**Background**

Sewer survey contractors need to film large concrete pipes without sending people in. A specialist maker of survey equipment, selling through dealers who also repair it, wants a tethered pipe inspection crawler: a wheeled vehicle that drives along the pipe and carries a camera which can be raised. It is a premium tool. Reliability and quick repair matter more than a low price. About 150 will be made a year.

**Goals**

- Bring the camera to the pipe's axis in bores of 600 to 750 mm, adjusted from the surface.
- Pass over 70 mm of silt without the hull touching it.
- Drive at 25 m/min or more, and pull 150 N on damp concrete.
- Film a joint all round without unwinding, and look at least 120 degrees away from straight ahead.
- Carry a clip-on laser profiler of 0.3 kg on the camera.
- Show the operator the tether when reversing.
- Hold the camera's height without power, and still come out on the tether if power fails with the camera raised.
- Let a dealer exchange the camera head or the drive motors with hand tools.

**Constraints**

- Enters through a 600 mm manhole opening, in any attitude.
- At most 800 mm long with the tether plugged in, and at most 25 kg.
- IP68 at 10 m of water, in sewage and grit.
- Uses the existing reel: 120 m of 10 mm tether with two power cores of 1.5 mm², a CAN pair and a video pair; 60 V at the reel, nominally 48 V and 220 W at the crawler.
- Uses the existing block camera, 32 x 41.5 x 58.4 mm.
- Withstands 1,500 N when hauled back by the tether, 660 N at any lowering point, and a 660 N sideways knock on the camera's foremost point.

The designer's answer:

## What the pipe asks for

Wheels in a round pipe stand on its flanks, so the track sets both the ground clearance and the camera height needed. With tyres 50 mm wide and a crown radius of 25, the pipe's axis lies 25 + √((R − 25)² − (track/2)²) above the tyres' lowest points. The other governing cases are a landing on one wheel, a knock on the head, and a haul on the tether.

## Decisions

**1. Wide track, four large wheels.** Tyres close against the 164 mm body would give a track of about 220. In a 750 pipe they would stand only 18 mm above the invert. With the hull's lower edge 40 above the tyres' lowest points, that leaves 58 mm, too little for the silt. I use 200 x 50 tyres on hub extensions, at a track of 338. The clearance is then 83 mm in a 750 pipe and 98 in a 600. Flat tracks would bear on their edges in a round pipe.

**2. A parallelogram lift over the hull.** At this track the pipe's axis is 242 mm up in a 600 pipe and 332 in a 750.
- A telescopic mast has 106 mm between the deck and the lens in a 600 pipe. Drawn out by the 90 mm needed, a single stage would overlap by only 16.
- A single arm would tip the head by the lift angle.
- Two arms of 220 mm with two links above them keep the head level. Over 66 degrees they raise it by 220 sin 66° = 201 mm, so the lens travels from 188 to 389.

Folded, the arms lie above the hull and add little length.

**3. One motor a side, lengthwise.** The motor bay is 74 mm wide and a drive motor 126 long, so the motors can't lie across. Each drives its front axle through a 2:1 bevel pair. Three idlers in the hull's flank pass the torque on to the rear axle, so a wheel that hangs over an open joint doesn't stop the other. A single idler would be about 209 mm across, in a flank 96 high.
- Speed: 10,700 / 110 / 2 = 48.6 rpm. The tyres roll on a radius of about 95 mm in a 600 pipe, which gives 29 m/min.
- Pull: 2 x 8.5 N m / 0.1 m = 170 N.
- The bevel pinions run in their own bearings, so the gearheads give torque only.

**4. Axles for a hard landing.** If 660 N lands on one wheel, 95 mm outside the outer bearing, the bending moment is 63 N m. That is 130 MPa in a 17 mm axle of hardened 420 stainless. The outer 6003 bearing then sees 660 x 120 / 25 = 3.2 kN, about its static rating. That leaves no reserve, so a drop test must show that it still runs smoothly.

**5. A lift that holds, but gives way.** Carrier, head and profiler, taken as 4 kg, need 4 x 9.81 x 0.22 = 8.6 N m, and the arms about 1 more. The drive is rated at 15 N m. Its single-start worm has a lead angle of 4.8 degrees and locks itself at a friction above 0.08, so no brake is fitted; creep under vibration is to be tested.

A self-locking lift would break if the raised head caught while the crawler was hauled back. The bronze wheel is therefore clamped by a disc spring: 2 x 5,900 N x 0.12 x 0.0215 m = 30 N m. At full height, some 130 to 150 N pushing the head forward folds the lift, with or without power. A knock from ahead drives the lift up against its stop pins instead.

**6. Roll first, then tilt.** Pan turns the head about the pipe's axis, so one motion films a whole joint. A head that yaws would need two motions at once. A slip ring makes pan endless, and tilt reaches 135 degrees either way. Each axis has a 3 W gearmotor with a slip clutch, rated at 0.8 N m for pan and 0.5 for tilt. The profiler, 50 mm off the axis, asks for 0.15 N m. Seal drag comes on top and must be measured.

The block camera sets the shell's 46 mm radius. Two lamps turn with the camera, and two sit in the fork's tips.

**7. Pan bearings for the knock.** 660 N acts 188 mm ahead of the carrier's face, on bearings 30 mm apart. The front 6005 carries 4.3 kN of its 5.85 static, and the rear 6004 carries 3.7 of 5. The hollow shaft, 25 mm outside and 18 inside, sees 98 MPa, against a yield of at least 190 for 303 stainless. A tilted camera stands 8 mm further forward, which adds about 5 percent to each.

**8. Gas inside.** Ten metres of water is 1 bar. Hull and head are filled with nitrogen to 1 bar, so at full depth the seals are nearly balanced, and sensors report a leak. Each axle has two lip seals back to back, behind a labyrinth formed by the hub extension.

**9. Tether and leads.** The tail swings up to 105 degrees for lowering. Its cores pass through the hollow hinge pins, so they only twist and never lie in water. The head lead coils loosely round the lift shaft, runs inside one arm and enters the carrier on its pivot. At 4.5 A the tether drops 4.5 x 2.8 = 12.6 V, which leaves 47 V and 213 W. Short peaks of 6.4 A would draw 6.4 x (60 − 6.4 x 2.8) = 269 W. The controller limits each drive motor to 2.7 A, but not yet the total. Before release it must also lower the drive motors' voltage to hold the crawler's total to 4.6 A, which is 4.6 x (60 − 4.6 x 2.8) = 217 W. That will cost some speed at peak load.

## Making 150 a year

- **Hull and its covers, lift housing, arms, carrier, fork, shell:** milled from 6061-T6. The volume doesn't repay casting tools, and a one-piece chassis has no seams of its own to leak. Pockets need corner radii, and each gear case is cut with its bearing seats in one set-up.
- **Axles, shafts, pins, hubs, rims, head base:** turned. Axles, lift shaft and pan shaft are ground where bearings or seals run.
- **Wheel gears:** hobbed in 16MnCr5 and case-hardened. The head's gears are brass and stainless steel.
- **Links, guards, arm covers, pan plate:** laser cut.
- **Lead spool:** printed in nylon powder, for its rounded mouth.
- **Bought:** motors, bevels, worm wheel, bearings, seals, tyres, slip ring, cameras, windows and connectors.

## Assembly and service

1. Build the axles at the bench and slide them into the chassis.
2. Lower the drive unit into the bay, slide it into mesh, and fix it with two screws from above.
3. Fit the idlers, side covers and seal carriers.
4. Stack the boards and fit the tail.
5. Build the lift gearbox on the top cover, plug its leads in, and close the hull.
6. Hang the carrier between arms and links.
7. Plug in the finished head and fix it with four screws.
8. Fit the wheels, fill with nitrogen and test.

The head comes off by the same four screws and one plug. For the motors, the top cover comes off first, with the lift on it. Before either, the nitrogen is let out at the fill valves: 1 bar on the head's 60 mm spigot alone pushes with 0.1 x π/4 x 60² = 283 N. In case this is forgotten, each seal must open while its screws still hold, which has to be tried under pressure before release.

## Check against the brief

The model doesn't have the profiler's mount yet.

| Target | Verdict |
|---|---|
| Camera on axis, 600 to 750 bore | Met: needs 242 to 332 mm, has 188 to 389 |
| 70 mm of silt | Met: 83 mm at worst |
| 25 m/min | Met by calculation: 29 |
| 150 N pull | Motors give 170, less seal drag and rolling resistance; these and grip to be tested |
| Endless joint view, 120 degrees | Met: endless, 135 degrees |
| 0.3 kg profiler | Missed. To be worked out from the profiler's outline: a clip that leaves lens and lamps clear, and a tilt limit while it is on, as the bare head clears the fork by only 1 mm at full tilt. Lift torque suffices; pan and tilt to be tested with seal drag |
| Rear view | Not shown yet: the camera on the lift housing must see the tether leave its boot, 26 degrees below its axis; field of view to be specified |
| Holds height; comes out without power | Sized at full height; at 30 degrees of lift it takes about 200 N to fold, and at the 14 degrees of a 600 pipe about 390. Arms and head to be worked out for that, then tested |
| Hand-tool exchange | Head: met. Motors: to be tried, as some of the top cover's screws lie under the lift. Both need the gas refilled |
| 600 mm manhole | To be tested: about 475 mm estimated, hung nose down |
| 800 mm length | Met: 708 with the head tilted |
| 25 kg | To be weighed: budget 20, the pieces add up to nearer 23 |
| IP68 at 10 m | To be tested |
| 48 V, 220 W | Steady use met by calculation: 213 W. Peak missed: 269 W, until the controller limits the total |
| 1,500 N haul, 660 N lowering and knock | Pan bearings and shaft hold the knock by calculation; the rest of its path, haul and lowering to be tested |
| Cost | Not costed |

Weak spots that stay open:
- A 150 N pull needs a friction of about 0.6 to 0.7 in a 750 pipe. Slime will give less. If damp concrete does too, ballast up to a total weight of 25 kg lowers the need to 0.54; beyond that the tread must change.
- The crawler can't pass the manhole level; that would take about 710 mm, or 645 with the tail raised. The buyer must confirm that nose down will do.
- The drives have no parking brake. Shorted motors only slow a creep downhill. Unless the buyer lets the tether hold it, the motors need brakes.
- The two threads for the drive unit leave 0.9 mm of floor under the drill's point. The belly needs a thicker pad there.

design.py (build123d, millimetres) builds the pieces and their assembly, and ends with product, the parts list, where each made piece names the folder of its shop programs. Its other words: bodies: what moves as one, the first standing still; joins: how the copies of a body hold; joints: a tree, each at 0 in the pose drawn; stops: copies that meet at the end of a range; loops: pins that close a linkage; couples: gears, screws, belts and cables; rolls: how it runs on the floor; cables: drawn only; order: each copy with the way it comes from, and how far; show: about six seconds of the product at work; along: threaded on before the wire is fixed; yearly: how many are made in a year; spec: the ratings, loads, sizes and flows of such a product; drives: what moves each axis; tools: tool points with their payload. Part 1 of 5:

FILE: design.py
"""Tethered four-wheel crawler for sewer inspection, with a parallelogram lift and a pan and tilt camera head.

The head looks toward -y, so the crawler's own left is +x.
"""
from functools import cache
from math import acos, asin, atan, atan2, cos, degrees, hypot, pi, radians, sin, sqrt, tan
from typing import NamedTuple

from build123d import *


# ---------------------------------------------------------------- standard sizes
LEFT, RIGHT = 1, -1
SIDES = (LEFT, RIGHT)
UP, DOWN, FORE, AFT = (0, 0, 1), (0, 0, -1), (0, -1, 0), (0, 1, 0)
PITCH = {2: 0.4, 2.5: 0.45, 3: 0.5, 4: 0.7, 5: 0.8, 6: 1, 8: 1.25}  # ISO 261 coarse
CLEARANCE = {2: 2.4, 2.5: 2.9, 3: 3.4, 4: 4.5, 5: 5.5, 6: 6.6, 8: 9}  # ISO 273 medium
HEAD_D = {2: 3.8, 2.5: 4.5, 3: 5.5, 4: 7, 5: 8.5, 6: 10, 8: 13}  # ISO 4762
KEY_AF = {2: 1.5, 2.5: 2, 3: 2.5, 4: 3, 5: 4, 6: 5, 8: 6}
SUNK_HEAD = 2.24  # ISO 10642 head, in thread diameters
BEARINGS = {"6000": (10, 26, 8), "6003": (17, 35, 10), "6004": (20, 42, 12), "6005": (25, 47, 12), "6802": (15, 24, 5), "6803": (17, 26, 5),
            "6902": (15, 28, 7), "7000": (10, 26, 8)}
KEYS = {4: (4, 2.5, 1.8), 5: (5, 3, 2.3)}  # DIN 6885 width: height, depth in shaft, in hub
GROOVES = {1.5: (2, 1.2), 2: (2.7, 1.5)}  # O-ring cord: groove width and depth
LEAD_IN, SLIP, RUN = 0.5, 0.03, 0.05  # chamfer on seats; play taken off a pilot, and off a journal
TIGHT, SNUG, LIGHT = 0.03, 0.02, 0.01  # grip on a pressed pin, on a bearing's ring (N7), and on a small or thin one (K7)
END_FLOAT = 0.1  # of each shaft between its two bearings, so that a cover can't pinch them
OVERSIZE = 0.04  # a polymer bush as sold, before it is pressed in
EDGE_BREAK = 0.3  # outer edges are chamfered by this much, or tumbled; they are drawn sharp

# ---------------------------------------------------------------- wheels
TYRE_D, TYRE_W, BEAD_D, BEAD_W = 200, 50, 94, 34
BEAD_SQUEEZE = 1  # on each side, by the rim's flanges
RIB_GROOVES, RIB_GROOVE_W, RIB_DEPTH = (-50, -30, -10, 10, 30, 50), 1.8, 2  # degrees over the crown
TRACK = 338
WHEELBASE = 260
AXLE_Z, AXLE_Y = TYRE_D / 2, WHEELBASE / 2
RIM_D, RIM_WALL, RIM_WEB, RIM_PILOT, RIM_PCD = 112, 2.5, 4, 34, 45  # split rim for a 200 x 50 tyre
RIM_WINDOW_D, RIM_WINDOW_PCD = 12, 68
EXTENSION_D, HUB_D, HUB_STEP = 52, 55, 38.5
SKIRT, LABYRINTH = (48.5, 6.5), (35.5, 17.5)  # bore and depth over the seal carrier
HUB_SEAT, HUB_WEB, HUB_BORE = 24, 7, 28

# ---------------------------------------------------------------- hull; heights from the axles, widths from the middle
HULL_TOP, CHEEK_LOW, BELLY = 36, -60, -36
CHEEK_IN, BODY_HALF, NOTCH_HALF, NOTCH_Z = 40, 82, 51, 8
CHEEK_END, HULL_END, HULL_REAR, NOSE_R, CHIN_R, RECESS_R = 190, 170, 176, 28, 62, 10
SPLIT, TOP_COVER_T, EDGE = 70, 5, 1.5  # cover joints and edge chamfer
DECK = HULL_TOP - TOP_COVER_T
CROSS_D, CROSS_Y, CROSS_Z = 9.525, -183, 1  # 3/8 inch bright bar
BAY_HALF, BAY_END, BAY_REAR, BAY_FLOOR, BAY_R = 37, 157, 163, -32, 8  # motor and board bay
SHELF_Y, SHELF_Z = 44, -24  # thicker floor under the boards and the motor mount
RESISTOR_AT, RESISTOR_SIZE, RESISTOR_HOLE = (26, 50.5), (16, 21, 5), 5  # the brake resistor's screw; TO-247 case, and its hole from the end
GROOVE_OUT, TOP_SCREW_X, TOP_SCREW_PITCH = 2.7, 45.5, 46
CASE_END, CASE_TOP, CASE_LOW, CASE_X, CASE_BOSS, CASE_R = 172, 28.5, -51, 54, 8.5, 6.5  # gear case in each cheek
WELL_END, WELL_TOP, WELL_LOW, WELL_X, WELL_R = 103, 16, -43, 44, 7.5  # lightening well behind the gears
WELL_TONGUE = (146, -27)  # its end and top under each axle
SIDE_SCREWS = [(35, 30), (101, 30), (166, 26), (167, -37), (105, -53.5), (35, -54)]  # y, z; mirrored fore and aft
SIDE_COVER_T, SIDE_COVER_SKIN = BODY_HALF - SPLIT, 3
JACK_SCREW = (181.5, -14)  # threads that draw a side cover off its bearings
EYE_Y, EYE_SEAL = -23, 13  # the eye that levels the crawler for landing, and the O-ring under its collar

# ---------------------------------------------------------------- wheel drives
MODULE, AXLE_TEETH, IDLER_TEETH, GEAR_X, GEAR_W, BACKLASH = 1.5, 34, 47, 56, 10, 0.12
GEAR_SHIM, GEAR_HUB_D = (24, 1), 30  # a DIN 988 shim bears on the inner ring, so that the hub can be thick round its keyway
GEAR_HUB_END = CASE_X + GEAR_SHIM[1] - GEAR_X
IDLER_PITCH = MODULE * IDLER_TEETH
IDLER_Z = -sqrt((MODULE * (AXLE_TEETH + IDLER_TEETH) / 2) ** 2 - (AXLE_Y - IDLER_PITCH) ** 2)
IDLERS = [(k * IDLER_PITCH, IDLER_Z) for k in (-1, 0, 1)]
IDLER_WINDOWS, IDLER_WINDOW_W, IDLER_WINDOW_PCD, IDLER_WINDOW_ARC = 5, 13, 45, 28
IDLER_HUB, CIRCLIP_GROOVE = (31, 3), (27.2, 1.3)  # diameter and length; the groove is DIN 472 for a 26 bore
IDLER_GRIP = 0.015  # M7, as the outer ring turns under the load
PIN_D, PIN_COLLAR, PIN_IN, PIN_OUT = 10, 14, 13, 7  # idler pin: length in the chassis and in the cover
AXLE_D, AXLE_COLLAR, STUB_D, STUB_L = 17, 22, 12, 22.5  # axle end 17 h6 with a DIN 6885 key and a DIN 332 M6 centre thread
INNER_BEARING_X, OUTER_BEARING_X, SHOULDER_D = 44, 69, 30
EXTENSION_X = BODY_HALF + 0.5
AXLE_L = EXTENSION_X + LABYRINTH[1] + HUB_SEAT - INNER_BEARING_X
EXTENSION_L = TRACK / 2 - RIM_WEB - EXTENSION_X
AXLE_KEYS = [(16, 10), (AXLE_L - 13, 16)]  # middle and length: under the gear, under the extension
STUB_KEY = (-9, 14)
SEAL_D, SEAL_W, SEAL_FLANGE, SEAL_FLANGE_T, SEAL_NOSE, SEAL_L, SEAL_PILOT, SEAL_PCD = 30, 7, 47, 3, 34.5, 17, 2.5 - END_FLOAT, 41
BEVEL_TEETH, PINION_TEETH, BEVEL_FACE = 30, 15, 8
MOTOR_X, MOTOR_D, MOTOR_L, MOTOR_PILOT, MOTOR_PCD, MOTOR_SHAFT = 18.5, 32, 126, 21, 26, 8
ENCODER = (16, 9)  # diameter and length, at the motor's back
MOUNT_Y, MOUNT_L, MOUNT_HALF_H, MOUNT_SCREW_AT, RETAINER_UP = -106, 18, -SHELF_Z, (4.5, 13.5), 18  # from its front face
MOTOR_PLATE_T, MOTOR_PLATE_LOW, MOTOR_PLATE_CORNER, MOTOR_PLATE_SCREWS, MOTOR_PLATE_DOWEL = 5, -28, 12, [(31, 17), (10, -18)], (10, 18)
PINION_SHOULDER, PINION_SPACER = MOUNT_Y + AXLE_Y, 5  # from the cone's apex; between the pinion's two bearings
PINION_BACK, MOTOR_FACE = PINION_SHOULDER + MOUNT_L - 0.5, PINION_SHOULDER + MOUNT_L + MOTOR_PLATE_T
BEVEL_BACK = INNER_BEARING_X - MOTOR_X
BEVEL_HUB_L = 19
DRIVE_HEAD, LIFT_HEAD, CAMERA_HEAD = 110, 333, 370  # ratios of the planetary heads

# ---------------------------------------------------------------- lift; the housing's sizes from the lift shaft
LIFT_Z, LINK_UP = 178, 46
LIFT_Y, ARM_L, LINK_BACK, LIFT_RANGE = 90, 220, 22, 66
ARM_X, ARM_W, ARM_NOSE = 51, 30, 41
ARM_HEEL, ARM_WAIST, ARM_BLEND, ARM_WALL, ARM_FLOOR, ARM_COVER_T = 30, 34, 45, 4, 6, 2.28
ARM_T = ARM_W - ARM_COVER_T
DRAIN_W, DRAIN_DEPTH = 12, 10  # notches under the cover, through which an arm drains and is hosed out
ARM_SCREWS = [(-25.5, 0), (74, 12.5), (74, -12.5), (146, 12.5), (146, -12.5), (ARM_L + 18, 31.5), (ARM_L + 18, -31.5)]
LINK_T, LINK_EYE = 7.94, 12
LINK_W, LINK_BORE = 12, 10
BOX_HALF = 35  # lift housing and head carrier
SHAFT_D, SHAFT_BORE, SHAFT_PCD, SHAFT_PILOT = 25, 8, 17, 2
SHAFT_HALF, SEALING_D = ARM_X + SHAFT_PILOT, SHAFT_BORE + 0.8  # rubber sleeves, before they are pushed in
BUSH_D, BUSH_L, BUSH_FLANGE, BUSH_FLANGE_T = 28, 11, 35, 1.5  # polymer bush 25 x 28; its seat is as deep as it is long
GLAND_D, GLAND_DEPTH = BUSH_D + 2 * GROOVES[1.5][1], 2.5  # for the O-ring that seals and grips a bush's outside
SHAFT_SEAL_X = BOX_HALF - BUSH_L / 2
SPACER_L = ARM_X - BOX_HALF - BUSH_FLANGE_T - END_FLOAT
WORM_D, WORM_L, WHEEL_TEETH, WHEEL_D, WHEEL_W, WHEEL_BORE = 18, 26, 36, 58.5, 12, 30  # single-start worm gear
WORM_LEAD = pi * MODULE
WORM_Y = -(WORM_D + MODULE * WHEEL_TEETH) / 2
WORM_TOP, WORM_LOW, WORM_END, WORM_COLLAR, WORM_SHIM, TONGUE = 22, -25, -33, 13, 0.5, 3  # bearing shoulders and drive slot
# The wheel slips at 30 N m, between the motor's 24 and the 47 at which its teeth yield: the disc spring's 5.9 kN on two greased rings, friction 0.12
CLUTCH_RING, WHEEL_RECESS, COLLAR_T, CLUTCH_PLATE_T, CLUTCH_STEP, CLUTCH_FLATS = (38, 48), 1, 4, 4.5, 2, 26
SPRING_BORE, SPRING_D, SPRING_T, SPRING_FREE, SPRING_FITTED = 28.5, 56, 2.5, 4.2, 3.45
CLUTCH_THREAD, CLUTCH_PITCH, CLUTCH_NUT_D, CLUTCH_NUT_T, LIFT_MAGNET = 28, 1.5, 42, 7, (40, 1.5)  # DIN 70852 nut
SPRING_AT = WHEEL_W / 2 + CLUTCH_PLATE_T
CLUTCH_NUT_AT = SPRING_AT + SPRING_FITTED
CLUTCH_END = CLUTCH_NUT_AT + CLUTCH_NUT_T + LIFT_MAGNET[1]
LEAD_SLOT, LEAD_SLOT_W = (-20, 10), 5.5  # middle and length along the lift shaft
TOWER_LOW = AXLE_Z + HULL_TOP - LIFT_Z
TOWER_FRONT, TOWER_BACK, TOWER_TOP, TOWER_BROW, TOWER_LUG = -65, 42, 55, 28, 12
TOWER_SADDLE, TOWER_NECK, TOWER_WAIST = 39, (-42, -10), 17  # reliefs between the lugs and beside the worm
TOWER_BORE, TOWER_FLOOR, CAP_D, CAP_T, CAP_PCD = 60, 25.5, 76, 4, 68
FLANGE_D, FLANGE_T, FLANGE_PCD = 42, 13, 35
LIFT_MOTOR_D, LIFT_MOTOR_L, LIFT_MOTOR_PILOT, LIFT_MOTOR_PCD = 28, 70, 12, 20
TOWER_SCREWS = [(x, y) for x in (-24, 24) for y in (-53, 30)]
HEAD_WAY, REAR_WAY, SENSOR_WAY, VENT_WAY = (-13, 17), (-12, 26), (17, 0), (19, 24)  # x, y down into the hull
GROMMET_L, SMALL_GROMMET_D = 12, 5
REAR_CAMERA, TOWER_VALVE, TOWER_EYE = (-12, 14), (19, 14), (0, -23)  # x, z on the housing's back

# ---------------------------------------------------------------- head carrier, from the arms' front pivot
CARRIER_TOP, CARRIER_R, PAN_UP = 59, 8, 10
CARRIER_LOW, CARRIER_FRONT, CARRIER_BACK, CARRIER_SKIN = -35, -40, 47, 8
CARRIER_BORE, CARRIER_SEAT, CARRIER_ROOM = 60, 20, 21
SADDLE_HALF, SADDLE_FRONT, SADDLE_FLOOR = 17, -28, 45  # relief between the links
STOP_D, STOP_ALONG = 6, 24  # the links meet these pins at the top of the stroke
STOP_Y = LINK_BACK + STOP_ALONG * cos(radians(LIFT_RANGE)) - (LINK_W + STOP_D) / 2 * sin(radians(LIFT_RANGE))
STOP_Z = LINK_UP - STOP_ALONG * sin(radians(LIFT_RANGE)) - (LINK_W + STOP_D) / 2 * cos(radians(LIFT_RANGE))

# ---------------------------------------------------------------- camera head; lengths forward from the carrier's face
HEAD_DIA = 90
PAN_FLANGE_T, PAN_SCREW, PAN_SPIGOT = 8, (30, 39), 18  # a key reaches the screws past the head
# 660 N across the head's tip puts 3.7 and 4.3 kN on the pan bearings, whose static ratings are 5 and 5.85 kN, and 100 MPa on the shaft
PAN_REAR, PAN_FRONT, PAN_REAR_AT, PAN_FRONT_AT = BEARINGS["6004"], BEARINGS["6005"], -14, 16
PAN_BORE_CLIP, PAN_SHAFT_CLIP = (44.5, 1.85), (19, 1.3)  # DIN 472 and DIN 471 grooves, which locate the rear bearing
PAN_SEALS_AT = PAN_FRONT_AT + PAN_FRONT[2] + 1
PAN_NOSE_D, PAN_TIP_D, PAN_NOSE_END = 57, 52, PAN_SEALS_AT + 2 * SEAL_W
FINE, HEAD_TEETH, HEAD_PINION_TEETH, TILT_IDLER_TEETH, FINE_W = 0.8, 36, 17, 46, 4  # head gears
PAN_CENTRES = FINE * (HEAD_TEETH + HEAD_PINION_TEETH) / 2
IDLER_BACK = FINE * (HEAD_TEETH + TILT_IDLER_TEETH) / 2
TILT_CENTRES = IDLER_BACK + FINE * (TILT_IDLER_TEETH + HEAD_PINION_TEETH) / 2
PAN_GEAR_AT, PAN_HUB_D, PAN_HUB_L, PAN_PLATE_AT, PAN_PLATE_T = -28, 25, 5.5, -30, 3.04
PAN_POSTS, PAN_SENSOR_Y, SLIP_RING_SCREW = [(-14, 20), (14, 20), (0, -24.5)], -12, 9.5
HEAD_SOCKET_AT, HEAD_SOCKET_SIZE, HEAD_PLUG_OUT = (12, -16), (6.5, 14, 10), 4  # on the pan plate's back
SENSOR_W, SENSOR_T = 10, 2  # each angle sensor stands about 1 from its magnet
PAN_BORE, PAN_HOLLOW, PAN_PILOT, PAN_DISC_D, PAN_DISC_T, PAN_DISC_PCD = 7, (18, 4), 26, 44, 4, 36  # the shaft and its flange
BASE_BACK, BASE_NECK, BASE_CONE, BASE_JOINT, BASE_FLOOR, BASE_END = 26.5, 64, 44, 46, 56, 73
BASE_STEP_D, BASE_STEP_END = 84, 57  # takes the fork's screws, so that the O-ring never touches their holes
BASE_SPIGOT, BASE_PLAY, BASE_BORE, BASE_SCREW_AT, HEAD_BOARD_D, HEAD_BOARD_PCD = 82, 0.2, 72, 51.5, 69, 60
SMALL_D, SMALL_L, SMALL_PILOT, SMALL_PCD, SMALL_SHAFT, SMALL_FLAT, SMALL_OUT = 16, 44, 6, 12, 4, 1.5, 9  # head gearmotors
TILT_AT, TILT_RANGE = 150, 135
# fork and shell, from the tilt axis
FORK_TIP, FORK_NOSE_R, FORK_GAP, FORK_THROAT = 35, 1.5, 23.5, -47
FORK_FLAT, FORK_POCKET_X, FORK_POCKET_R, FORK_POCKET_BACK = 38, 32.5, 19.7, -48.5
MOTOR_ROOM, MOTOR_ROOM_D, MOTOR_ROOM_END = 28, 76, -49.5
CHEEK_COVER, CHEEK_COVER_W, CHEEK_COVER_T, CHEEK_COVER_R = (-74, 26), 48, 4, 7
CHEEK_WAIST, CHEEK_BOSS, CHEEK_LEAD = (-15.5, 19), 6, (-59, 12.5)  # the middle screws stand between tilt gear and idler
CHEEK_SCREWS = [(z, k * y) for z, y in ((-68, 18), CHEEK_WAIST, (20, 18)) for k in (-1, 1)]
ZOOM_W, ZOOM_H, ZOOM_L, ZOOM_BARREL, ZOOM_SCREWS = 32, 41.5, 56, (21, 2.4), [(x, z) for x in (-8.5, 8.5) for z in (-5, -12)]  # a compact 10x block
SHELL_R, SHELL_HALF, SHELL_FRONT, SHELL_ROOM, SHELL_FLOOR, SHELL_ROOM_R = 46, 23, 20, (35, 45), -37, 6.5
SHELL_MOUTH, SHELL_MOUTH_END, WIPER_D, WIPER_T = 52, -30, 30, 0.4  # the room is higher in front, for the camera's screws and the loops of its leads
TRUNNION_D, TRUNNION_FLANGE, TRUNNION_IN, TRUNNION_SCREW, TRUNNION_HEAD = 17, 19.8, 20.5, 4.7, 34.5
RING_LEAD_L, RING_LEAD_ANGLE = 1, 20  # ISO 3601-2 lead-in for each trunnion's O-ring
TRUNNION_PIN, TRUNNION_PIN_PCD = 2.5, 9  # the dowel that carries the tilt torque
LUG_L, LUG_W, LUG_T, TILT_STOP_D, TILT_STOP_R = 16, 8, 1.5, 3, 16
TILT_STOP_ANGLE = 180 - TILT_RANGE - degrees(asin((LUG_W + TILT_STOP_D) / 2 / TILT_STOP_R))
SPOOL_D, SPOOL_FOOT, SPOOL_FLOOR, SPOOL_HUB, SPOOL_L, SPOOL_SLOT = 35, 0.5, 1.5, 13, 5.2, 2.4  # from the trunnion's outer face
BEZEL_H, BEZEL_T, BEZEL_R, BEZEL_SCREW, FINGER_W, FINGER_T, FINGER_L = 68, 9, 5, (19, 30), 6, 3, 16
LENS_D, LENS_CLEAR, LENS_T, LENS_SEAT, LENS_THREAD, LENS_PITCH, LENS_SEAL = 28, 22, 2.5, 2.7, 30, 1, 23
LAMP_L, LAMP_W, LAMP_GLASS, LAMP_DEPTH, LAMP_Y, LAMP_X = 28, 13, 3, 7, 24, 34
LAMP_SEAT = LAMP_GLASS + 0.25  # deeper than the thickest pane, so that a guard seats on metal
LAMP_ROOM, LAMP_GLAND, LAMP_OPENING = (LAMP_L - 2, LAMP_W - 2), (LAMP_L + 2.2, LAMP_W + 2.2), (LAMP_L - 3, LAMP_W - 3)
GUARD_T, BEZEL_GUARD_SCREW, FORK_GUARD_SCREW = 3.04, (18, 14), (29, 22)

# ---------------------------------------------------------------- tail, from the hull's rear face
TAIL_RANGE, SWIVEL_D, SWIVEL_BODY, KNUCKLE, HEEL_H = 105, 32, (16, 42), 22, 6
TAIL_LEAN = radians(TAIL_RANGE - 90)
TAIL_PIVOT = round((SWIVEL_D / 2 + (HULL_TOP - 2 * EDGE) * sin(TAIL_LEAN)) / cos(TAIL_LEAN), 1)  # raised, it leans on the top cover's edge
TAIL_EAR, TAIL_EAR_R, TAIL_FOOT, TAIL_FOOT_T, TAIL_SCREW = (11.2, 30), 12, 26, 6, (22, 20)
TAIL_PIN_D, TAIL_PIN_BORE, TAIL_PIN_IN, TAIL_PIN_OUT = 16, 10, 6.5, 7.5  # length in the ear and in the swivel
TAIL_ROOM_D, TAIL_ROOM_END, TAIL_WAY_D, TAIL_LINER_L, TAIL_SEAL = 12, 27, 7, 33, 10

# ---------------------------------------------------------------- boards
BOARD_Y, BOARD_W, BOARD_L, BOARD_T, BOARD_HOLE = 113, 68, 72, 1.6, (29.5, 31.5)
FOOT_L, POST_L = 6, 15
DRIVE_BOARD_Z, POWER_BOARD_Z, CONTROL_BOARD_Z = (SHELF_Z + FOOT_L + k * (POST_L + BOARD_T) for k in range(3))
HEAD_BOARD_BORE, LAMP_BOARD, LAMP_BOARD_T, LAMP_WIRE = 27, (25.4, 10.4), 1, 2.8


# ================================================================ features that many pieces share
class Holes(NamedTuple):
    """A set of like holes. at: (mouth, way out) of each; kind: drill, flat, fit or tap; mouth: its countersink's diameter."""
    at: list
    d: float
    depth: float
    kind: str = "drill"
    mouth: float = 0
    through: bool = False
    pitch: float = 0
    pointed: bool = False  # a reamed hole that ends in the drill's point

    @property
    def pilot(self):
        """Diameter and depth of what is drilled ahead of a tap or a small reamer."""
        if self.kind == "tap":
            return round(self.d - self.pitch + 0.01, 1), self.depth + 2 * self.pitch
        return round(self.d - 0.2, 1), self.depth + (0.1 if self.pointed else 0.8)


def tapped(at, m, depth, through=False, pitch=None):
    return Holes(at, m, depth, "tap", 0, through, pitch or PITCH[m])


def drilled(at, d, depth):
    return Holes(at, d, depth, through=True)


def cleared(at, m, depth):
    return drilled(at, CLEARANCE[m], depth)


def sunk(at, m, depth):
    return Holes(at, CLEARANCE[m], depth, mouth=round(SUNK_HEAD * m, 2), through=True)


def spotted(at, d, depth):
    return Holes(at, d, depth, "flat")


def seat(at, d, depth, through=False):
    return Holes(at, d, depth, "fit", d + 2 * (LEAD_IN if d > 6 else 0.3), through)


def facing(way, points):
    return [(point, way) for point in points]


def flanks(x, points, sides=SIDES):
    """The same (y, z) places on the faces at +x and -x."""
    return [((s * x, y, z), (s, 0, 0)) for s in sides for y, z in points]


def ring_of(count, pcd, start=0):
    return [(pcd / 2 * cos(radians(start + 360 * k / count)), pcd / 2 * sin(radians(start + 360 * k / count))) for k in range(count)]


def level(z, points, way=UP):
    return [((x, y, z), way) for x, y in points]


def corners(x, y):
    return [(i * x, j * y) for i in (-1, 1) for j in (-1, 1)]


def on(point, way, across=None):
    """The place whose z points along way, and its x along across."""
    return Location(Plane(point, x_dir=across, z_dir=way))


def sites(holes, below=0):
    return [on(point, way) * Pos(0, 0, -below) for point, way in holes.at]


def half_section(points):
    """A half section through (diameter, z) corners; a third number chamfers that corner."""
    with BuildSketch(Plane.XZ) as section:
        Polygon(*[(p[0] / 2, p[1]) for p in points], align=None)
        for p in points:
            if len(p) > 2:
                chamfer(section.vertices().sort_by_distance((p[0] / 2, p[1]))[0], p[2])
    return section.sketch


def turned(*points, mode=Mode.ADD):
    revolve(half_section(points), Axis.Z, mode=mode)


def rod(d, start, end, mode=Mode.ADD):
    """A cylinder along z."""
    with Locations((0, 0, (start + end) / 2)):
        Cylinder(d / 2, abs(end - start), mode=mode)


def bore(d, start, end, lead=LEAD_IN):
    """A through bore along z, with a lead-in at both ends."""
    turned((0, start), (d + 2 * lead, start), (d, start + lead), (d, end - lead), (d + 2 * lead, end), (0, end), mode=Mode.SUBTRACT)


def o_groove(d, middle, cord, play=0):
    """Corners of an O-ring groove in a diameter d, in rising z. It is shallower where the bore has much play."""
    width, depth = GROOVES[cord]
    root = d + play - 2 * depth
    return [(d, middle - width / 2), (root, middle - width / 2), (root, middle + width / 2), (d, middle + width / 2)]


def drill(*sets):
    """Cuts sets of holes into the piece being built."""
    tools = []
    for h in sets:
        wall = [(h.mouth, 0), (h.d, (h.d - h.mouth) / 2)] if h.mouth else [(h.d, 0)]
        d, depth = h.pilot
        if (h.kind == "tap" or h.pointed) and not h.through:
            floor = [(d, -h.depth), (d, -depth), (0, -depth - 0.3 * d)]
        elif h.kind == "fit" and h.d < 8 and not h.through:
            floor = [(d, -h.depth), (d, -depth), (0, -depth)]
        else:
            floor = [(0, -h.depth)]
        tool = Solid.revolve(half_section([(0, 0), *wall, (h.d, -h.depth), *floor]).face(), 360, Axis.Z)
        tools += [place * tool for place in sites(h)]
    add(tools, mode=Mode.SUBTRACT)


def pocket(place, sketch, depth):
    """Sinks a sketch from a place, against that place's z."""
    extrude(place * sketch, depth, dir=-Plane(place).z_dir, mode=Mode.SUBTRACT)


def rounded_box(u0, u1, v0, v1, radius=0):
    with BuildSketch() as box:
        with Locations(((u0 + u1) / 2, (v0 + v1) / 2)):
            RectangleRounded(u1 - u0, v1 - v0, radius) if radius else Rectangle(u1 - u0, v1 - v0)
    return box.sketch


def oblong(length, width, middle=(0, 0), turn=0):
    with BuildSketch() as slot:
        with Locations(middle):
            SlotOverall(length, width, rotation=turn)
    return slot.sketch


def grown(sketch, by):
    """An outline of lines and arcs that run smoothly into each other, moved outward."""
    face, edges = sketch.face(), []
    for edge in face.outer_wire().edges():
        way = by if not face.is_inside(edge @ 0.5 + (edge % 0.5).cross(Vector(UP)) * 0.1) else -by
        a, b, c = (edge @ t + (edge % t).cross(Vector(UP)) * way for t in (0, 0.5, 1))
        edges.append(Edge.make_line(a, c) if edge.geom_type == GeomType.LINE else Edge.make_three_point_arc(a, b, c))
    return Face(Wire(edges))


def face_groove(place, opening, cord, out=GROOVE_OUT):
    """The groove for an O-ring that runs round an opening."""
    width, depth = GROOVES[cord]
    pocket(place, grown(opening, out + width / 2).cut(grown(opening, out - width / 2)), depth)


def ring_groove(inside, middle):
    """The outline of a face groove for a round O-ring of 1.5 cord."""
    d, width = inside + 1.5, GROOVES[1.5][0]
    with BuildSketch() as groove:
        with Locations(middle):
            Circle((d + width) / 2)
            Circle((d - width) / 2, mode=Mode.SUBTRACT)
    return groove.sketch


def keyseat(d, width, middle, length):
    """A DIN 6885 seat in a shaft along z, toward +x."""
    pocket(on((d / 2, 0, middle), (1, 0, 0), UP), oblong(length, width), KEYS[width][1])


def keyway(d, width, start, end):
    """A DIN 6885 keyway in a hub, toward +x."""
    pocket(Pos(0, 0, end), rounded_box(0, d / 2 + KEYS[width][2], -width / 2, width / 2), end - start)


def flank(module, teeth, backlash):
    """(radius, half angle of the tooth) at the root, and at three points of the 20 degree involute."""
    pitch = module * teeth / 2
    base, root, tip = pitch * cos(radians(20)), pitch - 1.25 * module, pitch + module
    involute = lambda r: tan(acos(base / r)) - acos(base / r)
    half = lambda r: (pi * module / 2 - backlash) / 2 / pitch + involute(pitch) - involute(max(r, base))
    start = max(base, root)
    return [(r, half(r)) for r in (root, start, (start + tip) / 2, tip)]


def toothed(module, teeth, backlash=BACKLASH):
    """A gear's outline, with a tooth on +x."""
    root, *curve = flank(module, teeth, backlash)
    edges, step = [], 2 * pi / teeth
    for k in range(teeth):
        at = lambda r, a: (r * cos(k * step + a), r * sin(k * step + a))
        for way in (-1, 1):
            edges.append(Edge.make_three_point_arc(*[at(r, way * a) for r, a in curve]))
            if curve[0][0] > root[0]:
                edges.append(Edge.make_line(at(root[0], way * root[1]), at(curve[0][0], way * root[1])))
        edges.append(Edge.make_three_point_arc(*[at(curve[2][0], way * curve[2][1]) for way in (-1, 0, 1)]))
        edges.append(Edge.make_three_point_arc(*[at(root[0], a) for a in (root[1], step / 2, step - root[1])]))
    return Face(Wire(edges))


def meshed(phase, teeth, here, there, other_teeth):
    """The angle at which the gear there meshes with one that stands at phase here."""
    line = degrees(atan2(there[1] - here[1], there[0] - here[0]))
    return (line + 180 + 180 / other_teeth + (line - phase) * teeth / other_teeth) % (360 / other_teeth)


# ================================================================ hull
def side(s, x, y=0, z=0):
    """The place on side s whose z points outward, with its y up."""
    return on((s * x, y, z), (s, 0, 0), (0, s, 0))


AXLES = [(-AXLE_Y, 0), (AXLE_Y, 0)]
SIDE_SCREW_SPOTS = [(k * y, z) for k in (-1, 1) for y, z in SIDE_SCREWS]
TOP_SCREW_SPOTS = [(s * TOP_SCREW_X, (k - 3.5) * TOP_SCREW_PITCH) for s in SIDES for k in range(8)]
SEAL_SCREW_SPOTS = ring_of(4, SEAL_PCD, 45)
SEAL_GLAND = (SEAL_D + 2 * GROOVES[1.5][0], GROOVES[1.5][1])


def cheek_outline():
    with BuildSketch() as cheek:
        add(rounded_box(-CHEEK_END, CHEEK_END, CHEEK_LOW, HULL_TOP))
        fillet(cheek.vertices().group_by(Axis.Y)[0], CHIN_R)
        fillet(cheek.vertices().group_by(Axis.Y)[-1], NOSE_R)
    return cheek.sketch


def gear_case_outline():
    with BuildSketch() as case:
        add(rounded_box(-CASE_END, CASE_END, CASE_LOW, CASE_TOP))
        fillet(case.vertices().group_by(Axis.Y)[0], CHIN_R - 18)
        with Locations(*SIDE_SCREW_SPOTS):
            Circle(CASE_BOSS, mode=Mode.SUBTRACT)
        by_a_screw = lambda v: any(abs(hypot(v.X - y, v.Y - z) - CASE_BOSS) < 0.01 for y, z in SIDE_SCREW_SPOTS)
        fillet([v for v in case.vertices() if by_a_screw(v)], CASE_R)
    return case.sketch


def well_outline():
    with BuildSketch() as well:
        add(rounded_box(-WELL_END, WELL_END, WELL_LOW, WELL_TOP))
        add(rounded_box(-WELL_TONGUE[0], WELL_TONGUE[0], WELL_LOW, WELL_TONGUE[1]))
        fillet(well.vertices(), WELL_R)
        with Locations(*IDLERS):
            Circle(PIN_COLLAR / 2 + 2, mode=Mode.SUBTRACT)
    return well.sketch


def bay_outline(start=-BAY_END, end=BAY_REAR):
    return rounded_box(-BAY_HALF, BAY_HALF, start, end, BAY_R)


def recess_outline(half, end):
    return rounded_box(-half, half, end, CHEEK_END + 2 * RECESS_R, RECESS_R)


HULL_ENDS = [(Rot(0, 0, 0), HULL_REAR), (Rot(0, 0, 180), HULL_END)]
BAY_WELLS = [(-BAY_END, MOUNT_Y), (MOUNT_Y + MOUNT_L, SHELF_Y)]  # before and behind the motor mount's pad
CHASSIS_BEARINGS = seat(flanks(CASE_X, AXLES), BEARINGS["6003"][1], CASE_X - INNER_BEARING_X)  # H7, as in the cover: the outer rings stand still, and slide in
CHASSIS_STUB_WAYS = spotted(flanks(INNER_BEARING_X, AXLES[:1]), SHOULDER_D, INNER_BEARING_X - BAY_HALF + 1)
CHASSIS_RELIEFS = spotted(flanks(INNER_BEARING_X, AXLES[1:]), SHOULDER_D, 1.5)
CHASSIS_PINS = seat(flanks(GEAR_X, IDLERS), PIN_D - TIGHT, PIN_IN + 1)
CHASSIS_SIDE_TAPS = tapped(flanks(SPLIT, SIDE_SCREW_SPOTS), 4, 10)
CHASSIS_MOUNT_TAPS = tapped(level(SHELF_Z, [(0, MOUNT_Y + y) for y in MOUNT_SCREW_AT]), 5, 8.2)
CHASSIS_MOTOR_WELL = spotted(level(SHELF_Z, [(0, LIFT_Y + WORM_Y)]), LIFT_MOTOR_D + 4, SHELF_Z - BAY_FLOOR)
CHASSIS_RESISTOR_TAP = tapped(level(SHELF_Z, [RESISTOR_AT]), 3, 7)
CHASSIS_CROSS_HOLES = cleared(flanks(SPLIT, [(CROSS_Y, CROSS_Z)]), 5, SPLIT - CHEEK_IN)
CHASSIS_CROSS_HEADS = spotted(CHASSIS_CROSS_HOLES.at, 9, 6)
CHASSIS_TOP_TAPS = tapped(level(DECK, TOP_SCREW_SPOTS), 4, 8.5)
CHASSIS_BOARD_TAPS = tapped(level(SHELF_Z, [(x, BOARD_Y + y) for x, y in corners(*BOARD_HOLE)]), 3, 7)
CHASSIS_TAIL_TAPS = tapped(facing(AFT, [(x, HULL_REAR, z) for x, z in corners(*TAIL_SCREW)]), 5, 7.5)
CHASSIS_TAIL_WAYS = drilled(facing(AFT, [(s * TAIL_SCREW[0], HULL_REAR, 0) for s in SIDES]), TAIL_WAY_D, HULL_REAR - BAY_REAR)


@cache
def make_chassis():
    """One billet: a motor bay between two gear cases. Origin midway between the axles."""
    with BuildPart() as chassis:
        extrude(Plane.YZ * cheek_outline(), SPLIT, both=True)
        pocket(Pos(0, 0, BELLY), rounded_box(-CHEEK_IN, CHEEK_IN, -CHEEK_END, CHEEK_END), BELLY - CHEEK_LOW)
        pocket(Pos(0, 0, HULL_TOP), rounded_box(-NOTCH_HALF, NOTCH_HALF, -CHEEK_END, CHEEK_END), TOP_COVER_T)
        for turn, end in HULL_ENDS:
            pocket(Pos(0, 0, HULL_TOP) * turn, recess_outline(CHEEK_IN, end), HULL_TOP - CHEEK_LOW)
            pocket(Pos(0, 0, HULL_TOP) * turn, recess_outline(NOTCH_HALF, end), HULL_TOP - NOTCH_Z)
        pocket(Pos(0, 0, DECK), bay_outline(), DECK - SHELF_Z)
        for well in BAY_WELLS:
            pocket(Pos(0, 0, DECK), bay_outline(*well), DECK - BAY_FLOOR)
        face_groove(Pos(0, 0, DECK), bay_outline(), 2)
        for s in SIDES:
            pocket(side(s, SPLIT), gear_case_outline(), SPLIT - CASE_X)
            pocket(side(s, CASE_X), well_outline(), CASE_X - WELL_X)
            face_groove(side(s, SPLIT), gear_case_outline(), 2)
            with Locations(*[side(s, CASE_X, y, z) for y, z in IDLERS]):
                rod(PIN_COLLAR, 0, GEAR_X - CASE_X)
        drill(CHASSIS_BEARINGS, CHASSIS_STUB_WAYS, CHASSIS_RELIEFS, CHASSIS_PINS, CHASSIS_SIDE_TAPS, CHASSIS_CROSS_HOLES, CHASSIS_CROSS_HEADS)
        drill(CHASSIS_MOTOR_WELL, CHASSIS_MOUNT_TAPS, CHASSIS_RESISTOR_TAP, CHASSIS_TOP_TAPS, CHASSIS_BOARD_TAPS, CHASSIS_TAIL_TAPS, CHASSIS_TAIL_WAYS)
    return chassis.part


COVER_BEARINGS = seat(level(0, AXLES, DOWN), BEARINGS["6003"][1], OUTER_BEARING_X + BEARINGS["6003"][2] - SPLIT)
COVER_PILOTS = Holes(level(0, AXLES, DOWN), SEAL_D, SIDE_COVER_T, "fit", through=True)
COVER_PINS = seat(level(0, IDLERS, DOWN), PIN_D, PIN_OUT + 1)
COVER_GLANDS = spotted(level(SIDE_COVER_T, AXLES), *SEAL_GLAND)
COVER_SCREWS = sunk(level(SIDE_COVER_T, SIDE_SCREW_SPOTS), 4, SIDE_COVER_T)
COVER_SEAL_TAPS = tapped(level(SIDE_COVER_T, [(y + u, v) for y, _ in AXLES for u, v in SEAL_SCREW_SPOTS]), 3, 6.5)
COVER_JACK_TAPS = tapped(level(SIDE_COVER_T, [(k * JACK_SCREW[0], JACK_SCREW[1]) for k in (-1, 1)]), 4, SIDE_COVER_T, True)


@cache
def make_side_cover():
    """Closes a gear case and carries the outer axle bearings. The same piece serves both sides."""
    with BuildPart() as cover:
        extrude(cheek_outline(), SIDE_COVER_T)
        chamfer(cover.edges().group_by(Axis.Z)[-1], EDGE)
        extrude(well_outline(), SIDE_COVER_T - SIDE_COVER_SKIN, mode=Mode.SUBTRACT)
        drill(COVER_BEARINGS, COVER_PILOTS, COVER_PINS, COVER_GLANDS, COVER_SCREWS, COVER_SEAL_TAPS, COVER_JACK_TAPS)
    return cover.part


TOP_SCREWS = sunk(level(0, TOP_SCREW_SPOTS), 4, TOP_COVER_T)
TOP_TOWER_HOLES = cleared(level(0, [(x, LIFT_Y + y) for x, y in TOWER_SCREWS]), 5, TOP_COVER_T)
TOP_MOTOR_WAY = spotted(level(0, [(0, LIFT_Y + WORM_Y)]), LIFT_MOTOR_D + 4, TOP_COVER_T)
TOP_EYE_HOLE = drilled(level(0, [(0, EYE_Y)]), 8.2, TOP_COVER_T)
TOP_HEAD_WAY = drilled(level(0, [(HEAD_WAY[0], LIFT_Y + HEAD_WAY[1])]), SHAFT_BORE + 0.5, TOP_COVER_T)
TOP_SMALL_WAYS = drilled(level(0, [(x, LIFT_Y + y) for x, y in (REAR_WAY, SENSOR_WAY, VENT_WAY)]), SMALL_GROMMET_D + 0.5, TOP_COVER_T)


@cache
def make_top_cover():
    """Lies flush between the cheeks, and carries the lift housing. Origin in its top face."""
    with BuildPart() as cover:
        extrude(rounded_box(SLIP * 3 - NOTCH_HALF, NOTCH_HALF - SLIP * 3, -HULL_END, HULL_REAR), -TOP_COVER_T)
        chamfer(cover.edges().group_by(Axis.Z)[-1].filter_by(Axis.X), 2 * EDGE)
        pocket(Location(), ring_groove(EYE_SEAL, (0, EYE_Y)), GROOVES[1.5][1])
        drill(TOP_SCREWS, TOP_TOWER_HOLES, TOP_MOTOR_WAY, TOP_EYE_HOLE, TOP_HEAD_WAY, TOP_SMALL_WAYS)
    return cover.part


CROSS_TAPS = tapped(level(CHEEK_IN - RUN, [(0, 0)]) + level(RUN - CHEEK_IN, [(0, 0)], DOWN), 5, 13)


@cache
def make_cross_member():
    """Bumper between the cheeks' noses."""
    half = CHEEK_IN - RUN
    with BuildPart() as bar:
        turned((0, -half), (CROSS_D, -half, LEAD_IN), (CROSS_D, half, LEAD_IN), (0, half))
        drill(CROSS_TAPS)
    return bar.part


# ================================================================ wheel drives
MOTOR_SPOTS = [(s * MOTOR_X, 0) for s in SIDES]
PLATE_SCREW_SPOTS = [(s * x, y) for s in SIDES for x, y in MOTOR_PLATE_SCREWS]
PLATE_DOWEL_SPOTS = [(s * MOTOR_PLATE_DOWEL[0], MOTOR_PLATE_DOWEL[1]) for s in SIDES]
MOUNT_FRONT_SEATS = seat(level(0, MOTOR_SPOTS, DOWN), BEARINGS["6902"][1] - SNUG, BEARINGS["6902"][2])
MOUNT_REAR_SEATS = seat(level(MOUNT_FRONT_SEATS.depth, MOTOR_SPOTS, DOWN), BEARINGS["6802"][1], MOUNT_L - MOUNT_FRONT_SEATS.depth, True)
MOUNT_RETAINER_TAPS = tapped(level(0, [(x, RETAINER_UP) for x, _ in MOTOR_SPOTS], DOWN), 4, 8.2)
MOUNT_TAPS = tapped(level(MOUNT_L, PLATE_SCREW_SPOTS), 4, 8.2)
MOUNT_DOWELS = seat(level(MOUNT_L, PLATE_DOWEL_SPOTS), 3 - TIGHT, 5)
MOUNT_HOLES = cleared(facing((0, 1, 0), [(0, MOUNT_HALF_H, z) for z in MOUNT_SCREW_AT]), 5, 2 * MOUNT_HALF_H)


@cache
def make_motor_mount():
    """Carries each bevel pinion in two bearings, so that the gearheads give torque only. Origin in its front face; its z points aft and its y up."""
    with BuildPart() as mount:
        extrude(rounded_box(RUN - BAY_HALF, BAY_HALF - RUN, -MOUNT_HALF_H, MOUNT_HALF_H), MOUNT_L)
        chamfer(mount.edges().filter_by(Axis.Z), 1)
        drill(MOUNT_FRONT_SEATS, MOUNT_REAR_SEATS, MOUNT_RETAINER_TAPS, MOUNT_TAPS, MOUNT_DOWELS, MOUNT_HOLES)
    return mount.part


MOTOR_PLATE_PILOTS = seat(level(MOTOR_PLATE_T, MOTOR_SPOTS), MOTOR_PILOT, 1.5)._replace(mouth=MOTOR_PILOT + 0.6)
MOTOR_PLATE_WAYS = drilled(level(MOTOR_PLATE_T, MOTOR_SPOTS), 10, MOTOR_PLATE_T)
MOTOR_PLATE_HOLES = cleared(level(MOTOR_PLATE_T, PLATE_SCREW_SPOTS), 4, MOTOR_PLATE_T)
MOTOR_PLATE_DOWELS = seat(level(MOTOR_PLATE_T, PLATE_DOWEL_SPOTS), 3 + SLIP, MOTOR_PLATE_T, True)
MOTOR_SCREWS = sunk(level(0, [(x + u, v) for x, _ in MOTOR_SPOTS for u, v in ring_of(4, MOTOR_PCD)], DOWN), 3, MOTOR_PLATE_T)


@cache
def make_motor_plate():
    """Holds both gearmotors behind the mount. Its foot stops against the pad, which sets the bevels' backlash."""
    with BuildSketch() as outline:
        add(rounded_box(0.5 - BAY_HALF, BAY_HALF - 0.5, MOTOR_PLATE_LOW, MOUNT_HALF_H))
        chamfer(outline.vertices().group_by(Axis.Y)[0], MOTOR_PLATE_CORNER)
    with BuildPart() as plate:
        extrude(outline.sketch, MOTOR_PLATE_T)
        drill(MOTOR_PLATE_PILOTS, MOTOR_PLATE_WAYS, MOTOR_PLATE_HOLES, MOTOR_PLATE_DOWELS, MOTOR_SCREWS)
    return plate.part


AXLE_TAP = tapped(level(AXLE_L, [(0, 0)]), 6, 15.5)
AXLE_COLLAR_AT = (GEAR_X + GEAR_W - INNER_BEARING_X, OUTER_BEARING_X - INNER_BEARING_X - END_FLOAT)
AXLE_FIT, STUB_FIT, SEAT_END = AXLE_D - SNUG, STUB_D - SNUG, AXLE_COLLAR_AT[1] + BEARINGS["6003"][2] + 1  # hubs slide on; bearings are pressed
CLIP_GROOVE = (10, -BEVEL_HUB_L - 1.3, -BEVEL_HUB_L)  # for a DIN 6799 clip


def axle(driven):
    """Its collar and gear lie trapped between the two bearings. Origin at the inner bearing's inner face."""
    d, z0, z1 = CLIP_GROOVE
    stub = [(0, -STUB_L), (STUB_FIT, -STUB_L, LEAD_IN), (STUB_FIT, z0), (d, z0), (d, z1), (STUB_FIT, z1), (STUB_FIT, 0.2), (AXLE_D, 0.2, LEAD_IN)]
    with BuildPart() as shaft:
        turned(*(stub if driven else [(0, 0), (AXLE_D, 0, LEAD_IN)]),
               (AXLE_D, AXLE_COLLAR_AT[0]), (AXLE_COLLAR, AXLE_COLLAR_AT[0]), (AXLE_COLLAR, AXLE_COLLAR_AT[1]), (AXLE_D, AXLE_COLLAR_AT[1]),
               (AXLE_D, SEAT_END), (AXLE_FIT, SEAT_END + 1), (AXLE_FIT, AXLE_L, 1), (0, AXLE_L))
        for middle, length in AXLE_KEYS:
            keyseat(AXLE_D, 5, middle, length)
        if driven:
            keyseat(STUB_D, 4, *STUB_KEY)
        drill(AXLE_TAP)
    return shaft.part


@cache
def make_drive_axle():
    return axle(True)


@cache
def make_rear_axle():
    return axle(False)


@cache
def make_axle_gear():
    with BuildPart() as gear:
        extrude(toothed(MODULE, AXLE_TEETH), GEAR_W, dir=UP)
        rod(GEAR_HUB_D, GEAR_HUB_END, 0)
        bore(AXLE_D, GEAR_HUB_END, GEAR_W)
        keyway(AXLE_D, 5, GEAR_HUB_END, GEAR_W)
    return gear.part


IDLER_SEAT = seat(level(-IDLER_HUB[1], [(0, 0)], DOWN), BEARINGS["6000"][1] - IDLER_GRIP, IDLER_HUB[1] + BEARINGS["6000"][2])
IDLER_BORE = drilled(level(GEAR_W, [(0, 0)]), BEARINGS["6000"][1] - 4, GEAR_W)


def idler_windows():
    with BuildSketch() as windows:
        with PolarLocations(0, IDLER_WINDOWS):
            SlotArc(Edge.make_circle(IDLER_WINDOW_PCD / 2, start_angle=0, end_angle=IDLER_WINDOW_ARC), IDLER_WINDOW_W)
    return windows.sketch


@cache
def make_idler_gear():
    """Its bearing lies between a shoulder and a circlip."""
    with BuildPart() as gear:
        extrude(toothed(MODULE, IDLER_TEETH), GEAR_W, dir=UP)
        rod(IDLER_HUB[0], -IDLER_HUB[1], 0)
        pocket(Pos(0, 0, GEAR_W), idler_windows(), GEAR_W)
        drill(IDLER_SEAT, IDLER_BORE)
        rod(CIRCLIP_GROOVE[0], -CIRCLIP_GROOVE[1], 0, Mode.SUBTRACT)
    return gear.part


PIN_PULLER_TAP = tapped(level(SPLIT - GEAR_X + PIN_OUT, [(0, 0)]), 5, 9)


@cache
def make_idler_pin():
    """Carries an idler's bearing, and dowels the side cover; the thread is for a puller. Origin on the chassis boss."""
    collar, face = BEARINGS["6000"][2], SPLIT - GEAR_X
    with BuildPart() as pin:
        turned((0, -PIN_IN), (PIN_D, -PIN_IN, LEAD_IN), (PIN_D, collar), (PIN_COLLAR, collar), (PIN_COLLAR, face),
               (PIN_D - SLIP, face), (PIN_D - SLIP, face + PIN_OUT, 1), (0, face + PIN_OUT))
        drill(PIN_PULLER_TAP)
    return pin.part


SEAL_HOLES = cleared(level(SEAL_FLANGE_T, SEAL_SCREW_SPOTS), 3, SEAL_FLANGE_T)
SEAL_FLOOR = SEAL_L - 2 * SEAL_W - 1


@cache
def make_seal_carrier():
    """Holds two 17 x 30 x 7 lip seals back to back, with grease between: one keeps the water out, the other the nitrogen in."""
    with BuildPart() as carrier:
        turned((SEAL_D - 4, -SEAL_PILOT), (SEAL_D - SLIP, -SEAL_PILOT, 0.3), (SEAL_D - SLIP, 0), (SEAL_FLANGE, 0), (SEAL_FLANGE, SEAL_FLANGE_T, 0.3),
               (SEAL_NOSE, SEAL_FLANGE_T), (SEAL_NOSE, SEAL_L, 0.3), (SEAL_D, SEAL_L, LEAD_IN), (SEAL_D, SEAL_FLOOR), (SEAL_D - 4, SEAL_FLOOR))
        drill(SEAL_HOLES)
    return carrier.part


RIM_SCREW_SPOTS = ring_of(5, RIM_PCD)
EXTENSION_TAPS = tapped(level(EXTENSION_L, RIM_SCREW_SPOTS), 5, 13.5)

HUB_FLOOR = LABYRINTH[1] + HUB_SEAT
CHIP_ROOM = (AXLE_D + 5.4, HUB_FLOOR - 3)


@cache
def make_hub_extension():
    """Stands the wheel off the body; its skirt is the dirt labyrinth over the seal carrier."""
    end = EXTENSION_L + 2 * RIM_WEB - 1
    with BuildPart() as hub:
        turned((SKIRT[0], 0), (EXTENSION_D, 0, LEAD_IN), (EXTENSION_D, HUB_STEP), (HUB_D, HUB_STEP, 1), (HUB_D, EXTENSION_L, LEAD_IN),
               (RIM_PILOT - RUN, EXTENSION_L), (RIM_PILOT - RUN, end, LEAD_IN), (HUB_BORE, end, LEAD_IN), (HUB_BORE, HUB_FLOOR + HUB_WEB),
               (CLEARANCE[6], HUB_FLOOR + HUB_WEB), (CLEARANCE[6], HUB_FLOOR), (CHIP_ROOM[0], HUB_FLOOR), CHIP_ROOM, (AXLE_D, CHIP_ROOM[1]),
               (AXLE_D, LABYRINTH[1], LEAD_IN), LABYRINTH, (LABYRINTH[0], SKIRT[1]), SKIRT)
        keyway(AXLE_D, 5, LABYRINTH[1], CHIP_ROOM[1])
        drill(EXTENSION_TAPS)
    return hub.part


RIM_HOLES = cleared(level(RIM_WEB, RIM_SCREW_SPOTS), 5, RIM_WEB)
RIM_WINDOWS = drilled(level(RIM_WEB, ring_of(10, RIM_WINDOW_PCD, 18)), RIM_WINDOW_D, RIM_WEB)


@cache
def make_rim_half():
    """Two of these clamp a tyre's beads. Origin in the wheel's middle plane."""
    bead, dish = BEAD_W / 2, BEAD_D - 2 * RIM_WALL
    with BuildPart() as rim:
        turned((RIM_PILOT, 0, LEAD_IN), (BEAD_D, 0, 1), (BEAD_D, bead), (RIM_D, bead, 0.8), (RIM_D, bead + RIM_WALL, 0.8),
               (dish, bead + RIM_WALL, 1.5), (dish, RIM_WEB, 4), (RIM_PILOT, RIM_WEB, LEAD_IN))
        drill(RIM_HOLES, RIM_WINDOWS)
    return rim.part


# ================================================================ lift
WORM_SPOT = [(0, WORM_Y)]
CAP_SCREW_SPOTS = ring_of(6, CAP_PCD)
FLANGE_SCREW_SPOTS = [(FLANGE_PCD / 2, 0), (-FLANGE_PCD / 2, 0), (0, -FLANGE_PCD / 2)]
TOWER_CAP_SEAT = spotted(flanks(BOX_HALF, [(0, 0)], [RIGHT]), CAP_D + 0.4, CAP_T)
TOWER_ROOM = seat(flanks(BOX_HALF - CAP_T, [(0, 0)], [RIGHT]), TOWER_BORE, BOX_HALF - CAP_T + TOWER_FLOOR)
TOWER_CAP_TAPS = tapped(flanks(BOX_HALF - CAP_T, CAP_SCREW_SPOTS, [RIGHT]), 3, 7)
TOWER_GLAND = seat(flanks(BOX_HALF, [(0, 0)], [LEFT]), GLAND_D, GLAND_DEPTH)
TOWER_BUSH = Holes(flanks(BOX_HALF - GLAND_DEPTH, [(0, 0)], [LEFT]), BUSH_D, BOX_HALF - GLAND_DEPTH - TOWER_FLOOR, "fit", through=True)
TOWER_LINK_TAPS = tapped(flanks(BOX_HALF, [(LINK_BACK, LINK_UP)]), 6, TOWER_LUG, True)
TOWER_FLANGE_SEAT = seat(level(TOWER_LOW, WORM_SPOT, DOWN), FLANGE_D, WORM_LOW - TOWER_LOW)
TOWER_WORM_ROOM = spotted(level(WORM_LOW, WORM_SPOT, DOWN), BEARINGS["7000"][1] + 1, WORM_TOP - WORM_LOW)
TOWER_WORM_SEAT = Holes(level(WORM_TOP, WORM_SPOT, DOWN), BEARINGS["7000"][1] - LIGHT, BEARINGS["7000"][2] + WORM_SHIM, "fit")
TOWER_WORM_RELIEF = spotted(level(WORM_TOP + TOWER_WORM_SEAT.depth, WORM_SPOT, DOWN), 20, 0.5)
TOWER_FLANGE_TAPS = tapped(level(WORM_LOW, [(x, WORM_Y + y) for x, y in FLANGE_SCREW_SPOTS], DOWN), 3, 8)
TOWER_HEAD_WAY = drilled(level(TOWER_LOW, [HEAD_WAY], DOWN), SHAFT_BORE, 21)
TOWER_REAR_WAY = drilled(level(TOWER_LOW, [REAR_WAY], DOWN), SMALL_GROMMET_D, 33)
TOWER_SENSOR_WAY = drilled(level(TOWER_LOW, [SENSOR_WAY], DOWN), SMALL_GROMMET_D, GROMMET_L + 1)
TOWER_VENT = drilled(level(TOWER_LOW, [VENT_WAY], DOWN), 3, 26.5)  # the nitrogen's way to the hull; it opens well above the grease
TOWER_EYE_TAP = tapped(facing(AFT, [(TOWER_EYE[0], TOWER_BACK, TOWER_EYE[1])]), 8, 15)
TOWER_BASE_TAPS = tapped(level(TOWER_LOW, TOWER_SCREWS, DOWN), 5, 8.5)
TOWER_CAMERA_TAP = tapped(facing(AFT, [(REAR_CAMERA[0], TOWER_BACK, REAR_CAMERA[1])]), 16, 24, True, 1.5)
TOWER_VALVE_TAP = tapped(facing(AFT, [(TOWER_VALVE[0], TOWER_BACK, TOWER_VALVE[1])]), 8, 20, True, 1)


def tower_outline():
    with BuildSketch() as outline:
        Polygon((TOWER_FRONT, TOWER_LOW), (TOWER_BACK, TOWER_LOW), (TOWER_BACK, TOWER_TOP), (0, TOWER_TOP), (TOWER_FRONT, TOWER_BROW), align=None)
        fillet(outline.vertices().filter_by_position(Axis.Y, 0, TOWER_TOP), TOWER_LUG)
    return outline.sketch


def waist_outline():
    return rounded_box(TOWER_FRONT - 20, TOWER_NECK[0], TOWER_NECK[1], TOWER_TOP + 20, RECESS_R)


def tower_base_outline():
    """What the O-ring under the housing runs round."""
    inset = 4 + GROOVE_OUT
    return rounded_box(inset - BOX_HALF, BOX_HALF - inset, TOWER_FRONT + inset, TOWER_BACK - inset, 3)


@cache
def make_lift_housing():
    """Sealed worm gearbox, with lugs for the links. Origin on the lift shaft."""
    with BuildPart() as housing:
        extrude(Plane.YZ * tower_outline(), BOX_HALF, both=True)
        pocket(Pos(0, 0, TOWER_TOP), rounded_box(TOWER_LUG - BOX_HALF, BOX_HALF - TOWER_LUG, TOWER_FRONT, TOWER_BACK), TOWER_TOP - TOWER_SADDLE)
        for x in (BOX_HALF, -TOWER_WAIST):
            pocket(side(LEFT, x), waist_outline(), BOX_HALF - TOWER_WAIST)
        face_groove(Pos(0, 0, TOWER_LOW + GROOVES[2][1]), tower_base_outline(), 2)
        drill(TOWER_CAP_SEAT, TOWER_ROOM, TOWER_CAP_TAPS, TOWER_GLAND, TOWER_BUSH, TOWER_LINK_TAPS, TOWER_CAMERA_TAP, TOWER_VALVE_TAP)
        drill(TOWER_FLANGE_SEAT, TOWER_WORM_ROOM, TOWER_WORM_SEAT, TOWER_WORM_RELIEF, TOWER_FLANGE_TAPS, TOWER_BASE_TAPS)
        drill(TOWER_HEAD_WAY, TOWER_REAR_WAY, TOWER_SENSOR_WAY, TOWER_VENT, TOWER_EYE_TAP)
    return housing.part


CAP_SCREWS = sunk(level(0, CAP_SCREW_SPOTS), 3, CAP_T)
CAP_SEAL_AT = -(CAP_T + BUSH_L) / 2


@cache
def make_lift_cap():
    """Closes the worm wheel's room and carries the second bush. Origin in its outer face."""
    spigot = TOWER_BORE - SLIP
    with BuildPart() as cap:
        turned((BUSH_D, -BUSH_L, 0.3), (spigot, -BUSH_L, 0.8), *o_groove(spigot, CAP_SEAL_AT, 1.5), (spigot, -CAP_T), (CAP_D, -CAP_T),
               (CAP_D, 0, 0.2), (GLAND_D, 0, LEAD_IN), (GLAND_D, -GLAND_DEPTH), (BUSH_D, -GLAND_DEPTH))
        drill(CAP_SCREWS)
    return cap.part


FLANGE_HOLES = cleared(level(0, FLANGE_SCREW_SPOTS), 3, FLANGE_T)
FLANGE_FLOOR = -BEARINGS["7000"][2]
FLANGE_MOTOR_HOLES = cleared(level(FLANGE_FLOOR, ring_of(4, LIFT_MOTOR_PCD, 45)), 2.5, FLANGE_T + FLANGE_FLOOR)
FLANGE_MOTOR_HEADS = spotted(FLANGE_MOTOR_HOLES.at, 5.3, 2.7)


@cache
def make_motor_flange():
    """Carries the lift motor; its H7 seat slides over the worm's lower bearing. Origin in its top face."""
    outside, relief = BEARINGS["7000"][1], TOWER_WORM_RELIEF
    with BuildPart() as flange:
        turned((LIFT_MOTOR_PILOT, -FLANGE_T, 0.3), (FLANGE_D - SLIP, -FLANGE_T, 0.3), (FLANGE_D - SLIP, 0, LEAD_IN), (outside, 0, 0.3),
               (outside, FLANGE_FLOOR), (relief.d, FLANGE_FLOOR), (relief.d, FLANGE_FLOOR - relief.depth), (LIFT_MOTOR_PILOT, FLANGE_FLOOR - relief.depth))
        drill(FLANGE_HOLES, FLANGE_MOTOR_HOLES, FLANGE_MOTOR_HEADS)
    return flange.part


WORM_TIP, WORM_ROOT = WORM_D + 2 * MODULE, WORM_D - 2.5 * MODULE
WORM_ROOT_W, WORM_SLOT_END = 1.1, -27
